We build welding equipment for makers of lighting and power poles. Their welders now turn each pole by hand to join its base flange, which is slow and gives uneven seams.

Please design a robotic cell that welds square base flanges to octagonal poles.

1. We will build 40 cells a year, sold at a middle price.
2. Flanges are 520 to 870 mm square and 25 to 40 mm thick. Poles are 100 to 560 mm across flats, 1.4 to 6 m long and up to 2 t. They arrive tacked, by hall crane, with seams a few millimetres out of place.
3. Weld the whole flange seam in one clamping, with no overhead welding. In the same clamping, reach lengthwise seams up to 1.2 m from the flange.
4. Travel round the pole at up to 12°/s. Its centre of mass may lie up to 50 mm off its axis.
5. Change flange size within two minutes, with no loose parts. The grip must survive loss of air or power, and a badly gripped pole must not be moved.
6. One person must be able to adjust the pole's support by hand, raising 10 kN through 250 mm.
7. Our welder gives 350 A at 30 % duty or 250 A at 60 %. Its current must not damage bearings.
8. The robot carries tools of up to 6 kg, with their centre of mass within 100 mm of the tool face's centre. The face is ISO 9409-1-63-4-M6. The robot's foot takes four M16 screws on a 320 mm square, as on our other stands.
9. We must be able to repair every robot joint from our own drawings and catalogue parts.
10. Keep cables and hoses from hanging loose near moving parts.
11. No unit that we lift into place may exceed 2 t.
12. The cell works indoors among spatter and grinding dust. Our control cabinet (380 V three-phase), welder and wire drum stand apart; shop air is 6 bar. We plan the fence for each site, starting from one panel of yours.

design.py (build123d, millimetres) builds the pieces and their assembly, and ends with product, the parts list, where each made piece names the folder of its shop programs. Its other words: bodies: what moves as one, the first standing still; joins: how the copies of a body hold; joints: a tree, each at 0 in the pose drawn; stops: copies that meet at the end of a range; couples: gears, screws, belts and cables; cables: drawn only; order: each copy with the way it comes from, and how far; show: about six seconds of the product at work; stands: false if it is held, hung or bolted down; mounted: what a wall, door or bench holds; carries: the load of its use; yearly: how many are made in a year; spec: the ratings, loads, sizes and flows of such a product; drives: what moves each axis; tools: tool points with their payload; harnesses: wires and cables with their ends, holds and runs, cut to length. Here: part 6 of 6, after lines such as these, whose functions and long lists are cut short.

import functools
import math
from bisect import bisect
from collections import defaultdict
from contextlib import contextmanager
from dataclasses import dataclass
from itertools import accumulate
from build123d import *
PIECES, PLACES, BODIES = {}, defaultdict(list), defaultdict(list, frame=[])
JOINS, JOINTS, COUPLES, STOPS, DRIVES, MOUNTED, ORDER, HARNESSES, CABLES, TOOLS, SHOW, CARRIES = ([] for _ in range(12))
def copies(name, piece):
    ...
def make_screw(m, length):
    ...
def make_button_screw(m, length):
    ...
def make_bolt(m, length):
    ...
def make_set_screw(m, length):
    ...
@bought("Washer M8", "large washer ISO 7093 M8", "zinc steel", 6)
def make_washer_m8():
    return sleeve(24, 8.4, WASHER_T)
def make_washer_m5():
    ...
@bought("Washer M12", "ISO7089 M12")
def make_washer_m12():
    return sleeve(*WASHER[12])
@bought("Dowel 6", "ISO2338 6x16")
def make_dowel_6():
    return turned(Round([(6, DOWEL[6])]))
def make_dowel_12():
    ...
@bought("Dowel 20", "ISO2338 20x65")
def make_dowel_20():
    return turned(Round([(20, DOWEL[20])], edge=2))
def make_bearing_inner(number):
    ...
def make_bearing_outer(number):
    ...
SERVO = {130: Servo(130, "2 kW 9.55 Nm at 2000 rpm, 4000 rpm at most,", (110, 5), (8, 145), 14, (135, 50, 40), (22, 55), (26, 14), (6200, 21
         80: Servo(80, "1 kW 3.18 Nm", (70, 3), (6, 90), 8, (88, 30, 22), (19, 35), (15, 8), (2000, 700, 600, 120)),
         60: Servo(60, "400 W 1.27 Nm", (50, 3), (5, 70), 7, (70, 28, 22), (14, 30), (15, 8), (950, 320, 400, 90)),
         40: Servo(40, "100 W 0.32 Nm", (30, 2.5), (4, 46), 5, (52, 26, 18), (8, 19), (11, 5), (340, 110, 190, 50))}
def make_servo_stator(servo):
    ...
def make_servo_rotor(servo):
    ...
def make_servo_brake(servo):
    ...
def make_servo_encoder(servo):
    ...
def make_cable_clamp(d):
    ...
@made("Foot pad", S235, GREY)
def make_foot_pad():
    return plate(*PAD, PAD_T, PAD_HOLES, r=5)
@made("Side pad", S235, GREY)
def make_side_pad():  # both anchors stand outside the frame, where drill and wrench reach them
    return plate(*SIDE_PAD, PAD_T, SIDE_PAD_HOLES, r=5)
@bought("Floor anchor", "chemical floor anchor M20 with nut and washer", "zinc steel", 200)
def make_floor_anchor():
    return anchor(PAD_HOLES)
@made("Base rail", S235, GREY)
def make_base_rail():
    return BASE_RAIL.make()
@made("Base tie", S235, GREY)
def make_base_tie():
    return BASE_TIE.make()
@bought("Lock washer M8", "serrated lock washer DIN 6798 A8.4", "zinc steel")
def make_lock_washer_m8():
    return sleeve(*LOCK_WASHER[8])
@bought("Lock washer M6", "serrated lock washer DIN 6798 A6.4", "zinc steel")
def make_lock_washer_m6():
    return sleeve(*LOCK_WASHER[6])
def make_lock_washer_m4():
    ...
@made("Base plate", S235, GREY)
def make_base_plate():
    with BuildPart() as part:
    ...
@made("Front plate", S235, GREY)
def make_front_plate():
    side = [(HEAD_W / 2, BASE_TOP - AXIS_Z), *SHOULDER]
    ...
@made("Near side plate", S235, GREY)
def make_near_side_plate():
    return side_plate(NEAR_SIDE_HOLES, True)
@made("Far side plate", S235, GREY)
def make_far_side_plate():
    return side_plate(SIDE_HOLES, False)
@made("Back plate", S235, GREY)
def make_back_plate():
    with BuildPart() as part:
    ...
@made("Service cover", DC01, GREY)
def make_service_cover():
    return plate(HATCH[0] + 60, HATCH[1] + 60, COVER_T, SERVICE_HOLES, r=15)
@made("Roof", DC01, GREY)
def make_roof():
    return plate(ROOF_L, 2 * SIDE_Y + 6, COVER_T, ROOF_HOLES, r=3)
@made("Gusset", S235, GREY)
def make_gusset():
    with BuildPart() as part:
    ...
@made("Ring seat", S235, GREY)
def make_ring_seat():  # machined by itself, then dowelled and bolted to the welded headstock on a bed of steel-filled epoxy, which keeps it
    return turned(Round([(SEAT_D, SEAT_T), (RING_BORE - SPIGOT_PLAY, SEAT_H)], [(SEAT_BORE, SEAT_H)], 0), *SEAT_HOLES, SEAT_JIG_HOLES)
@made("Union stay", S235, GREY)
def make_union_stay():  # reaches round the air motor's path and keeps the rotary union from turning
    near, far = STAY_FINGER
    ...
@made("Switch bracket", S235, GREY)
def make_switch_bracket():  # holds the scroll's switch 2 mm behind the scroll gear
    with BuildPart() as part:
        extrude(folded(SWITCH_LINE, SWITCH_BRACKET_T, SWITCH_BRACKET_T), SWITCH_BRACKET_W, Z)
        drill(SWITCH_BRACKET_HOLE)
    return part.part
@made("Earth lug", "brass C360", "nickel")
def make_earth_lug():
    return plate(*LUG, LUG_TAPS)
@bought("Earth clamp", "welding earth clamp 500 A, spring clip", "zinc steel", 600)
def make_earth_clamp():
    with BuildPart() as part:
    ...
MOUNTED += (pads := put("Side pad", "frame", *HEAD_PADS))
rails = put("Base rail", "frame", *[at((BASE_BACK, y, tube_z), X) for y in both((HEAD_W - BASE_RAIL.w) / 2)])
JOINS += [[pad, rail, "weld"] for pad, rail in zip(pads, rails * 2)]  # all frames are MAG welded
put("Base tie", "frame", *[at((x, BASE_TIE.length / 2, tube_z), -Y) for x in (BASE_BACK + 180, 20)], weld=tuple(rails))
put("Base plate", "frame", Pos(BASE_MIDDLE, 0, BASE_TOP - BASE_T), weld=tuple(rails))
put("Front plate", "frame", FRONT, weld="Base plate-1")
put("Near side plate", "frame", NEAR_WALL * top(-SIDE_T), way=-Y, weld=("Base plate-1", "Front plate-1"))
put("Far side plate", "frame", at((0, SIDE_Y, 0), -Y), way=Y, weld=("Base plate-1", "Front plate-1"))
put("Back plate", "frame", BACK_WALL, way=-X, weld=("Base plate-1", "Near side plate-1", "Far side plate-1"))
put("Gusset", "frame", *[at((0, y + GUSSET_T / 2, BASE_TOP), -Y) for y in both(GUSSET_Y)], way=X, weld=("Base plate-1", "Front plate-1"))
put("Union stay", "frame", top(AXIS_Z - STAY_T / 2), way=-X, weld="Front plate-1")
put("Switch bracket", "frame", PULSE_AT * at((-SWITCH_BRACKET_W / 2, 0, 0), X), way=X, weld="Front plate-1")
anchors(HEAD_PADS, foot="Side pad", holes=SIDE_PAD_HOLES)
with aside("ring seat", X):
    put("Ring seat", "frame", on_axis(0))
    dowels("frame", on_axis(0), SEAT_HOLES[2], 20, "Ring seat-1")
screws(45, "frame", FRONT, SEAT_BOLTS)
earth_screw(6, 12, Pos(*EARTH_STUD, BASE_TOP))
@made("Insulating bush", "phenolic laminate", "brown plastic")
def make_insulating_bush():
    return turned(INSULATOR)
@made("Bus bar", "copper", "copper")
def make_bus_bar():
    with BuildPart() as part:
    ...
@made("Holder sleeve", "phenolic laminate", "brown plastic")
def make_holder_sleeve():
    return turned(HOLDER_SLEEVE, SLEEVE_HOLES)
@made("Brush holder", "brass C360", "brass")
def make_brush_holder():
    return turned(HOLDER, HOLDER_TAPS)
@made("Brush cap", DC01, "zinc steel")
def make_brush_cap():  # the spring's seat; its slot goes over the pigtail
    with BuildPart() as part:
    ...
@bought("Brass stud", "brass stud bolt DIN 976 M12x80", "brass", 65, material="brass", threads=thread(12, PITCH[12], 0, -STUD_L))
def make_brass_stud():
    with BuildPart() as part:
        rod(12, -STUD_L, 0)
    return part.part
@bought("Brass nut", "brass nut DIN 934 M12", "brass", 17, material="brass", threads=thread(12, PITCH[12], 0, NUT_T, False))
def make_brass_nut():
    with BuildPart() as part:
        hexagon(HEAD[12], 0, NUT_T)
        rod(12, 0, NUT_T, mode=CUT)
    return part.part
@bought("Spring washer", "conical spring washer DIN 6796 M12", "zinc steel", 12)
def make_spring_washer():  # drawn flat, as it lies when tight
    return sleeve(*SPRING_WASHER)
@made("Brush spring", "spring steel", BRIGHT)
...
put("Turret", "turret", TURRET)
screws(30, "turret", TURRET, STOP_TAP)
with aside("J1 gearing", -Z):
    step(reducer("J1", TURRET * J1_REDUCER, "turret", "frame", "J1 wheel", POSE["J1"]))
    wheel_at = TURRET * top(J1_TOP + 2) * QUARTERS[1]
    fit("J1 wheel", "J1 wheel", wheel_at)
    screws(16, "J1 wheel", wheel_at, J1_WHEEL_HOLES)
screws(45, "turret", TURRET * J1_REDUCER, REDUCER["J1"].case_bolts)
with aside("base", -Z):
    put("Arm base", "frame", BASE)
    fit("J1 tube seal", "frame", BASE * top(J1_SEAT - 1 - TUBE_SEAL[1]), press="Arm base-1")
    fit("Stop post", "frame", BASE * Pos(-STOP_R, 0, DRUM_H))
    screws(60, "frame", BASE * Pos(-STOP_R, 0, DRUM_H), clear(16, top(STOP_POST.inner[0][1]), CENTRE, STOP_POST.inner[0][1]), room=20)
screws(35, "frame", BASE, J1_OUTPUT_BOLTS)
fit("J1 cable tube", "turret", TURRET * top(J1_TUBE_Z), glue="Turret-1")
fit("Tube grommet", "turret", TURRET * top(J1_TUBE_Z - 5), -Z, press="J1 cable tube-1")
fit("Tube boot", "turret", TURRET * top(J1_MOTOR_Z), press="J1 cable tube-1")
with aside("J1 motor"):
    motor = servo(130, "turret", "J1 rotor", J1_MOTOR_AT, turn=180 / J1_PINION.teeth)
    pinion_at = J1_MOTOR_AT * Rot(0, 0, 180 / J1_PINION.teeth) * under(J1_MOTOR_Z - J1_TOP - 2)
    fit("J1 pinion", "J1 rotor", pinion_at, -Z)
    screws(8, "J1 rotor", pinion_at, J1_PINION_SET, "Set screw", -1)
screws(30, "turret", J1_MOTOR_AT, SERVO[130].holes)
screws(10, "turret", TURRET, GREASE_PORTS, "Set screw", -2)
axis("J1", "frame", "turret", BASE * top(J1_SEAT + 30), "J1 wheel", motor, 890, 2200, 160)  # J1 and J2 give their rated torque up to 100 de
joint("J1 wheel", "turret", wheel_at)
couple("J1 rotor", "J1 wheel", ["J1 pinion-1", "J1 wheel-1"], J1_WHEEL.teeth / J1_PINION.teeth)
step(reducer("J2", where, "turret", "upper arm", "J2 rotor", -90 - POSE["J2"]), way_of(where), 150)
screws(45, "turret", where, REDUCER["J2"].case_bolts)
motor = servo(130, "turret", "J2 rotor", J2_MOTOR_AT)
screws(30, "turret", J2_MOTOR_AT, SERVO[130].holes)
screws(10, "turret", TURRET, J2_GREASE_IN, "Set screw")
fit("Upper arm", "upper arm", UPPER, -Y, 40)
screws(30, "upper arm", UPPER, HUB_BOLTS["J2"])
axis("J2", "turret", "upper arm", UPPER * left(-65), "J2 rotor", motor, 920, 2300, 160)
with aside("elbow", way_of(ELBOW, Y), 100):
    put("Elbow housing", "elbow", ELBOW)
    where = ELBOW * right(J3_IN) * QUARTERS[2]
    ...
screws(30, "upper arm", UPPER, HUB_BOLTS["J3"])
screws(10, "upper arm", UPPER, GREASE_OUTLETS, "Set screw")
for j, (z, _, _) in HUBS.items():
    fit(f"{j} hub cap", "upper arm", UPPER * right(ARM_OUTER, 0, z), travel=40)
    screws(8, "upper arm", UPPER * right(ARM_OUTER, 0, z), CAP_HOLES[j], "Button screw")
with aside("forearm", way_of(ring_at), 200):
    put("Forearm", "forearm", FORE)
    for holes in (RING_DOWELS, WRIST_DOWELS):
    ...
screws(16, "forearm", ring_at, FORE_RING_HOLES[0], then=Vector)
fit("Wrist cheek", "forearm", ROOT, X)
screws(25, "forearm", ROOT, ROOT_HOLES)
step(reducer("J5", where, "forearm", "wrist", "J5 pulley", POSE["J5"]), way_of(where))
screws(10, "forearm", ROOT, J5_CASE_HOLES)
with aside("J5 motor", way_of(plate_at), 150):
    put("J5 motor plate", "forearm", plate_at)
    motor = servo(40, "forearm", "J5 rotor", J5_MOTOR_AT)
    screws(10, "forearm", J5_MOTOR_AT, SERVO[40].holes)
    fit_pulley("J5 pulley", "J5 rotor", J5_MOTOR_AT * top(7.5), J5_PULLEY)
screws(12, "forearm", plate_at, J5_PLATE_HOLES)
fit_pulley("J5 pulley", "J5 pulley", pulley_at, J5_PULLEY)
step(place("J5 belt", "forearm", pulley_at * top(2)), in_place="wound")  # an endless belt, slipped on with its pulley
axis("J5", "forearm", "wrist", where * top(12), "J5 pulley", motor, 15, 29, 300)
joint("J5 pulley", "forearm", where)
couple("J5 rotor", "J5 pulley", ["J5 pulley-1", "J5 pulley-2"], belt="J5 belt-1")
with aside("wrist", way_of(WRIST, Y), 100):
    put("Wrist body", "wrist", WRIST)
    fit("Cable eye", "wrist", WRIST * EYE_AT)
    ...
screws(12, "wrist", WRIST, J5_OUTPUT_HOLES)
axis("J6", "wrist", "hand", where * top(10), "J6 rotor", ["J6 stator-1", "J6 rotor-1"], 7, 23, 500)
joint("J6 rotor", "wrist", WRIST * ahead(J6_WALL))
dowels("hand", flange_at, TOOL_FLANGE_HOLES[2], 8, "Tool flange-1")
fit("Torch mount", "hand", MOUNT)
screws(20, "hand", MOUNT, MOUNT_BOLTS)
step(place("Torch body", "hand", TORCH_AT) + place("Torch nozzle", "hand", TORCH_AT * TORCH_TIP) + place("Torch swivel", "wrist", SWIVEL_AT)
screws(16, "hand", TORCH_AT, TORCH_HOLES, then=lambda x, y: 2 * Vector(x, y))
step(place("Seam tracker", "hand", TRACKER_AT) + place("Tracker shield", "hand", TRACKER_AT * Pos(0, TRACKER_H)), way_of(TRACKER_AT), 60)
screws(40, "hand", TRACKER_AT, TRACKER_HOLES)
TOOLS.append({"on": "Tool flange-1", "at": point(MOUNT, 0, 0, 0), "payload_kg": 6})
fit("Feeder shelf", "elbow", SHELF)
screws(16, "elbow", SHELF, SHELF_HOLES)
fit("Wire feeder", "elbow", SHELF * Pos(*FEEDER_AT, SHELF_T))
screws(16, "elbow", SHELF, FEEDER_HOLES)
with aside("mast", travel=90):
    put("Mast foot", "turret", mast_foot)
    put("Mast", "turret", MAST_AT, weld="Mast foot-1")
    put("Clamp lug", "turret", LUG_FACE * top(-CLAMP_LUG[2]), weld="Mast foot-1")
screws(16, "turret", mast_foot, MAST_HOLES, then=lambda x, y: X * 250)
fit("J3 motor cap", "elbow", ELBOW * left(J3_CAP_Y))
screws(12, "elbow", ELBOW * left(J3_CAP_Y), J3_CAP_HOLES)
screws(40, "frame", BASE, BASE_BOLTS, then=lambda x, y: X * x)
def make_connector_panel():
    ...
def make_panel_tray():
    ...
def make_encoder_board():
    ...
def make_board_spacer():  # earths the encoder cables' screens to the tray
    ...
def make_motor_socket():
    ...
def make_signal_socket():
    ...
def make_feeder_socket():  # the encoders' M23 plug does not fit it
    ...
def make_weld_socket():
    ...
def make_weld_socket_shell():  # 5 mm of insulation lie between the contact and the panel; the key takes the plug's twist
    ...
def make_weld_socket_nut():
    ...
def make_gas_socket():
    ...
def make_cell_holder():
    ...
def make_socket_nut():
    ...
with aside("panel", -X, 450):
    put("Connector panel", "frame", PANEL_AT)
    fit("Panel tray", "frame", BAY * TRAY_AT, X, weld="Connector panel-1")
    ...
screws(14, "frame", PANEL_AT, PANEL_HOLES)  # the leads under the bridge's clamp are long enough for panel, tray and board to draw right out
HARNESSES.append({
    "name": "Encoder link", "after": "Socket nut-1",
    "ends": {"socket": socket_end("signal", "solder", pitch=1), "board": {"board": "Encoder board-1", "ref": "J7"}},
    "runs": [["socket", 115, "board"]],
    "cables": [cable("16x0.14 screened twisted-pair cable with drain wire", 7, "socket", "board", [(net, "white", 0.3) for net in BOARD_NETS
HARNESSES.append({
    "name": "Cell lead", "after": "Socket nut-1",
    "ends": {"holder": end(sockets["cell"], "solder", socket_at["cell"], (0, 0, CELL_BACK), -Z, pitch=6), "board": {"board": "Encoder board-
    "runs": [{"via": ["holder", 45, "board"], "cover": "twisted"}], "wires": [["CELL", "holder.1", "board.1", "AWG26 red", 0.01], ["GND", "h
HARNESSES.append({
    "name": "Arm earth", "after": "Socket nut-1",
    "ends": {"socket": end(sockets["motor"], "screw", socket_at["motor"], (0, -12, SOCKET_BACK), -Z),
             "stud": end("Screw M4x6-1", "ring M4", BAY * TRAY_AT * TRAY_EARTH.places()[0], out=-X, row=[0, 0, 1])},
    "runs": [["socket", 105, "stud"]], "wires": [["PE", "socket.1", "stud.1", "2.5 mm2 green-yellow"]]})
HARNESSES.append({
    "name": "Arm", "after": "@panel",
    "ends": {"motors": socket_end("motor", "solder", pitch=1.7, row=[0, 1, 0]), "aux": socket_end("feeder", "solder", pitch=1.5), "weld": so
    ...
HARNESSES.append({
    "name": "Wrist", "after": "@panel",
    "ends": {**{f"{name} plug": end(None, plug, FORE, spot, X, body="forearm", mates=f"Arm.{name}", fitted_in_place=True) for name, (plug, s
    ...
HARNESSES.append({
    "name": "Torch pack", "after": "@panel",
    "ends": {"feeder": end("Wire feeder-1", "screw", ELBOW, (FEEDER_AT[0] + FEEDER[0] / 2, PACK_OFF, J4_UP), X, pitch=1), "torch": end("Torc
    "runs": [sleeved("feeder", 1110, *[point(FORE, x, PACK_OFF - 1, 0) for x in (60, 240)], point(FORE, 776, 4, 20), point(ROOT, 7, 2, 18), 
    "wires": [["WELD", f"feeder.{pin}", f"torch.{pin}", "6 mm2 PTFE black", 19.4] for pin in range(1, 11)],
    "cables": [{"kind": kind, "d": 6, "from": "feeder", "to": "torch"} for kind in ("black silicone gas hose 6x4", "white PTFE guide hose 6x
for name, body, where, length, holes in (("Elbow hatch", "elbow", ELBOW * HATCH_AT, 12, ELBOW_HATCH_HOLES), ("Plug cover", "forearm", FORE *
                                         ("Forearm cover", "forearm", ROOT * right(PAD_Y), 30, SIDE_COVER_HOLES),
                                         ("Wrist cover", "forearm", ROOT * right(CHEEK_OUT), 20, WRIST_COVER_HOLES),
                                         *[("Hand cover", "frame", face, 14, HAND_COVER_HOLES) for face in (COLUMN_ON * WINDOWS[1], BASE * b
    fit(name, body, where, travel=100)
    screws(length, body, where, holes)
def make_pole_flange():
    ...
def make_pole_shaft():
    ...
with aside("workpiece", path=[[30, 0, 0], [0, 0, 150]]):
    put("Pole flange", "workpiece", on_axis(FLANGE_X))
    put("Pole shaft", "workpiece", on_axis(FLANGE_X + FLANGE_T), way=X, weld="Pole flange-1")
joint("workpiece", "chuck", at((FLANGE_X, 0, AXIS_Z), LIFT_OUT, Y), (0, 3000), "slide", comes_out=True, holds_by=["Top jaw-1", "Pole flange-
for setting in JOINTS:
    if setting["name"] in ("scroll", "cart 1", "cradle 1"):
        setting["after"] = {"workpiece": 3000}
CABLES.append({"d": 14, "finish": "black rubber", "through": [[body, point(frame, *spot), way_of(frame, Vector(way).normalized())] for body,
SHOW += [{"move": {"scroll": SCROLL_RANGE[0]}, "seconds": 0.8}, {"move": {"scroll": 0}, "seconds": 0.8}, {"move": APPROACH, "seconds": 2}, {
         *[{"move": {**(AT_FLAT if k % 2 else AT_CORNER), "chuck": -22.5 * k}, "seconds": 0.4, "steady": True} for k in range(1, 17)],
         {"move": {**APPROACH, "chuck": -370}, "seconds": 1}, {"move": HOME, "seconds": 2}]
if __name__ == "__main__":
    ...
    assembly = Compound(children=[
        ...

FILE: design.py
        *copies("Step riser", make_step_riser()),  # Step riser
        *copies("Step tread", make_step_tread()),  # Step tread
        *copies("Stand foot", make_stand_foot()),  # Stand foot
        *copies("Stand tube", make_stand_tube()),  # Stand tube
        *copies("Stand rib", make_stand_rib()),  # Stand rib
        *copies("Stand top", make_stand_top()),  # Stand top
        *copies("Fence foot", make_fence_foot()),  # Fence foot
        *copies("Fence post", make_fence_post()),  # Fence post
        *copies("Fence rail", make_fence_rail()),  # Fence rail
        *copies("Fence mesh", make_fence_mesh()),  # Fence mesh
        *copies("Rivet nut", make_rivet_nut()),  # Rivet nut
        *copies("Bolt M8x20", make_bolt(8, 20)),  # Bolt M8x20
        *copies("Fence anchor", make_fence_anchor()),  # Fence anchor
        *copies("Column foot", make_column_foot()),  # Column foot
        *copies("Column tube", make_column_tube()),  # Column tube
        *copies("Clamp bridge", make_clamp_bridge()),  # Clamp bridge
        *copies("Column flange", make_column_flange()),  # Column flange
        *copies("Hand cover", make_hand_cover()),  # Hand cover
        *copies("Column top", make_column_top()),  # Column top
        *copies("Dowel 12", make_dowel_12()),  # Dowel 12
        *copies("Turret", make_turret()),  # Turret
        *copies("Screw M16x30", make_screw(16, 30)),  # Screw M16x30
        *copies("J1 reducer case", make_reducer_case(REDUCER["J1"])),  # J1 reducer case
        *copies("J1 reducer bearing", make_reducer_bearing(REDUCER["J1"])),  # J1 reducer bearing
        *copies("J1 reducer seal", make_reducer_seal(REDUCER["J1"])),  # J1 reducer seal
        *copies("J1 reducer output", make_reducer_output(REDUCER["J1"])),  # J1 reducer output
        *copies("J1 reducer input", make_reducer_input(REDUCER["J1"])),  # J1 reducer input
        *copies("J1 wheel", make_j1_wheel()),  # J1 wheel
        *copies("Screw M5x16", make_screw(5, 16)),  # Screw M5x16
        *copies("Screw M10x45", make_screw(10, 45)),  # Screw M10x45
        *copies("Arm base", make_arm_base()),  # Arm base
        *copies("J1 tube seal", make_j1_tube_seal()),  # J1 tube seal
        *copies("Stop post", make_stop_post()),  # Stop post
        *copies("Screw M16x60", make_screw(16, 60)),  # Screw M16x60
        *copies("J1 cable tube", make_j1_cable_tube()),  # J1 cable tube
        *copies("Tube grommet", make_tube_grommet()),  # Tube grommet
        *copies("Tube boot", make_tube_boot()),  # Tube boot
        *copies("J1 pinion", make_j1_pinion()),  # J1 pinion
        *copies("Set screw M6x8", make_set_screw(6, 8)),  # Set screw M6x8
        *copies("Set screw M10x10", make_set_screw(10, 10)),  # Set screw M10x10
        *copies("J2 reducer case", make_reducer_case(REDUCER["J2"])),  # J2 reducer case
        *copies("J2 reducer bearing", make_reducer_bearing(REDUCER["J2"])),  # J2 reducer bearing
        *copies("J2 reducer seal", make_reducer_seal(REDUCER["J2"])),  # J2 reducer seal
        *copies("J2 reducer output", make_reducer_output(REDUCER["J2"])),  # J2 reducer output
        *copies("J2 reducer input", make_reducer_input(REDUCER["J2"])),  # J2 reducer input
        *copies("Screw M8x45", make_screw(8, 45)),  # Screw M8x45
        *copies("Upper arm", make_upper_arm()),  # Upper arm
        *copies("Screw M10x30", make_screw(10, 30)),  # Screw M10x30
        *copies("Elbow housing", make_elbow_housing()),  # Elbow housing
        *copies("J3 reducer case", make_reducer_case(REDUCER["J3"])),  # J3 reducer case
        *copies("J3 reducer bearing", make_reducer_bearing(REDUCER["J3"])),  # J3 reducer bearing
        *copies("J3 reducer seal", make_reducer_seal(REDUCER["J3"])),  # J3 reducer seal
        *copies("J3 reducer output", make_reducer_output(REDUCER["J3"])),  # J3 reducer output
        *copies("J3 reducer input", make_reducer_input(REDUCER["J3"])),  # J3 reducer input
        *copies("Screw M6x35", make_screw(6, 35)),  # Screw M6x35
        *copies("Servo 80 stator", make_servo_stator(SERVO[80])),  # Servo 80 stator
        *copies("Servo 80 rotor", make_servo_rotor(SERVO[80])),  # Servo 80 rotor
        *copies("Servo 80 brake", make_servo_brake(SERVO[80])),  # Servo 80 brake
        *copies("Servo 80 encoder", make_servo_encoder(SERVO[80])),  # Servo 80 encoder
        *copies("Set screw M8x8", make_set_screw(8, 8)),  # Set screw M8x8
        *copies("J4 reducer case", make_reducer_case(REDUCER["J4"])),  # J4 reducer case
        *copies("J4 reducer bearing", make_reducer_bearing(REDUCER["J4"])),  # J4 reducer bearing
        *copies("J4 reducer seal", make_reducer_seal(REDUCER["J4"])),  # J4 reducer seal
        *copies("J4 reducer output", make_reducer_output(REDUCER["J4"])),  # J4 reducer output
        *copies("J4 reducer input", make_reducer_input(REDUCER["J4"])),  # J4 reducer input
        *copies("J4 pulley", make_j4_pulley()),  # J4 pulley
        *copies("Bearing 6807 inner", make_bearing_inner("6807")),  # Bearing 6807 inner
        *copies("Bearing 6807 outer", make_bearing_outer("6807")),  # Bearing 6807 outer
        *copies("Set screw M5x10", make_set_screw(5, 10)),  # Set screw M5x10
        *copies("Screw M5x25", make_screw(5, 25)),  # Screw M5x25
        *copies("J4 motor plate", make_j4_motor_plate()),  # J4 motor plate
        *copies("Washer M5", make_washer_m5()),  # Washer M5
        *copies("Screw M5x20", make_screw(5, 20)),  # Screw M5x20
        *copies("Servo 60 stator", make_servo_stator(SERVO[60])),  # Servo 60 stator
        *copies("Servo 60 rotor", make_servo_rotor(SERVO[60])),  # Servo 60 rotor
        *copies("Servo 60 brake", make_servo_brake(SERVO[60])),  # Servo 60 brake
        *copies("Servo 60 encoder", make_servo_encoder(SERVO[60])),  # Servo 60 encoder
        *copies("Screw M5x14", make_screw(5, 14)),  # Screw M5x14
        *copies("J4 motor pulley", make_j4_motor_pulley()),  # J4 motor pulley
        *copies("Set screw M4x6", make_set_screw(4, 6)),  # Set screw M4x6
        *copies("J4 belt", make_j4_belt()),  # J4 belt
        *copies("J4 belt cover", make_j4_belt_cover()),  # J4 belt cover
        *copies("J2 hub cap", make_j2_hub_cap()),  # J2 hub cap
        *copies("Button screw M4x8", make_button_screw(4, 8)),  # Button screw M4x8
        *copies("J3 hub cap", make_j3_hub_cap()),  # J3 hub cap
        *copies("Forearm", make_forearm()),  # Forearm
        *copies("Forearm ring", make_forearm_ring()),  # Forearm ring
        *copies("J4 cable tube", make_j4_cable_tube()),  # J4 cable tube
        *copies("Wrist cheek", make_wrist_cheek()),  # Wrist cheek
        *copies("J5 reducer case", make_reducer_case(REDUCER["J5"])),  # J5 reducer case
        *copies("J5 reducer bearing", make_reducer_bearing(REDUCER["J5"])),  # J5 reducer bearing
        *copies("J5 reducer seal", make_reducer_seal(REDUCER["J5"])),  # J5 reducer seal
        *copies("J5 reducer output", make_reducer_output(REDUCER["J5"])),  # J5 reducer output
        *copies("J5 reducer input", make_reducer_input(REDUCER["J5"])),  # J5 reducer input
        *copies("Screw M3x10", make_screw(3, 10)),  # Screw M3x10
        *copies("J5 motor plate", make_j5_motor_plate()),  # J5 motor plate
        *copies("Servo 40 stator", make_servo_stator(SERVO[40])),  # Servo 40 stator
        *copies("Servo 40 rotor", make_servo_rotor(SERVO[40])),  # Servo 40 rotor
        *copies("Servo 40 brake", make_servo_brake(SERVO[40])),  # Servo 40 brake
        *copies("Servo 40 encoder", make_servo_encoder(SERVO[40])),  # Servo 40 encoder
        *copies("Screw M4x10", make_screw(4, 10)),  # Screw M4x10
        *copies("J5 pulley", make_j5_pulley()),  # J5 pulley
        *copies("Screw M4x12", make_screw(4, 12)),  # Screw M4x12
        *copies("J5 belt", make_j5_belt()),  # J5 belt
        *copies("Wrist body", make_wrist_body()),  # Wrist body
        *copies("Cable eye", make_cable_eye()),  # Cable eye
        *copies("Wrist gland", make_wrist_gland()),  # Wrist gland
        *copies("Bearing 6809 inner", make_bearing_inner("6809")),  # Bearing 6809 inner
        *copies("Bearing 6809 outer", make_bearing_outer("6809")),  # Bearing 6809 outer
        *copies("J6 shaft", make_j6_shaft()),  # J6 shaft
        *copies("J6 brake", make_j6_brake()),  # J6 brake
        *copies("J6 brake hub", make_j6_brake_hub()),  # J6 brake hub
        *copies("J6 encoder", make_j6_encoder()),  # J6 encoder
        *copies("J6 encoder hub", make_j6_encoder_hub()),  # J6 encoder hub
        *copies("Screw M3x20", make_screw(3, 20)),  # Screw M3x20
        *copies("J6 rotor", make_j6_rotor()),  # J6 rotor
        *copies("J6 housing", make_j6_housing()),  # J6 housing
        *copies("J6 stator", make_j6_stator()),  # J6 stator
        *copies("J6 reducer case", make_reducer_case(REDUCER["J6"])),  # J6 reducer case
        *copies("J6 reducer bearing", make_reducer_bearing(REDUCER["J6"])),  # J6 reducer bearing
        *copies("J6 reducer seal", make_reducer_seal(REDUCER["J6"])),  # J6 reducer seal
        *copies("J6 reducer output", make_reducer_output(REDUCER["J6"])),  # J6 reducer output
        *copies("J6 reducer input", make_reducer_input(REDUCER["J6"])),  # J6 reducer input
        *copies("Tool flange", make_tool_flange()),  # Tool flange
        *copies("J6 cable tube", make_j6_cable_tube()),  # J6 cable tube
        *copies("Torch mount", make_torch_mount()),  # Torch mount
        *copies("Torch body", make_torch_body()),  # Torch body
        *copies("Torch nozzle", make_torch_nozzle()),  # Torch nozzle
        *copies("Torch swivel", make_torch_swivel()),  # Torch swivel
        *copies("Seam tracker", make_seam_tracker()),  # Seam tracker
        *copies("Tracker shield", make_tracker_shield()),  # Tracker shield
        *copies("Screw M5x40", make_screw(5, 40)),  # Screw M5x40
        *copies("Feeder shelf", make_feeder_shelf()),  # Feeder shelf
        *copies("Wire feeder", make_wire_feeder()),  # Wire feeder
        *copies("Mast foot", make_mast_foot()),  # Mast foot
        *copies("Mast", make_mast()),  # Mast
        *copies("Clamp lug", make_clamp_lug()),  # Clamp lug
        *copies("J3 motor cap", make_j3_motor_cap()),  # J3 motor cap
        *copies("Connector panel", make_connector_panel()),  # Connector panel
        *copies("Panel tray", make_panel_tray()),  # Panel tray
        *copies("Board spacer", make_board_spacer()),  # Board spacer
        *copies("Encoder board", make_encoder_board()),  # Encoder board
        *copies("Signal socket", make_signal_socket()),  # Signal socket
        *copies("Feeder socket", make_feeder_socket()),  # Feeder socket
        *copies("Gas socket", make_gas_socket()),  # Gas socket
        *copies("Cell holder", make_cell_holder()),  # Cell holder
        *copies("Motor socket", make_motor_socket()),  # Motor socket
        *copies("Weld socket", make_weld_socket()),  # Weld socket
        *copies("Weld socket shell", make_weld_socket_shell()),  # Weld socket shell
        *copies("Weld socket nut", make_weld_socket_nut()),  # Weld socket nut
        *copies("Lock washer M4", make_lock_washer_m4()),  # Lock washer M4
        *copies("Screw M4x6", make_screw(4, 6)),  # Screw M4x6
        *copies("Socket nut", make_socket_nut()),  # Socket nut
        *copies("Cable clamp 34", make_cable_clamp(TRUNK_D)),  # Cable clamp 34

        *copies("Cable clamp 28", make_cable_clamp(LOOP_D)),  # Cable clamp 28
        *copies("Cable clamp 5", make_cable_clamp(5)),  # Cable clamp 5
        *copies("Cable clamp 6", make_cable_clamp(6)),  # Cable clamp 6
        *copies("Elbow hatch", make_elbow_hatch()),  # Elbow hatch
        *copies("Plug cover", make_plug_cover()),  # Plug cover
        *copies("Forearm cover", make_forearm_cover()),  # Forearm cover
        *copies("Screw M4x30", make_screw(4, 30)),  # Screw M4x30
        *copies("Wrist cover", make_wrist_cover()),  # Wrist cover
        *copies("Screw M4x20", make_screw(4, 20)),  # Screw M4x20
        *copies("Screw M16x40", make_screw(16, 40)),  # Screw M16x40
        *copies("Pole flange", make_pole_flange()),  # Pole flange
        *copies("Pole shaft", make_pole_shaft()),  # Pole shaft
    ])

product = {
    "name": "Robotic pole-flange welding cell",
    "yearly": 40,
    "pieces": PIECES,
    "bodies": dict(BODIES),
    "joins": JOINS,
    "joints": JOINTS,
    "stops": STOPS,
    "couples": COUPLES,
    "drives": DRIVES,
    "tools": TOOLS,
    "harnesses": HARNESSES,
    "cables": CABLES,
    "order": ORDER,
    "show": SHOW,
    "carries": CARRIES,
    "stands": False,
    "mounted": MOUNTED,
    "spec": {"grams": 3300000,
             "work": [{"drive": "handwheel 2", "by": "hand", "out": "cradle 2", "travel": LIFT_DOWN + LIFT_UP, "newtons": 10000}],
             "mates": [["Tool flange-1", "PCD 63"], ["Arm base-1", "holes 320"]]},
}
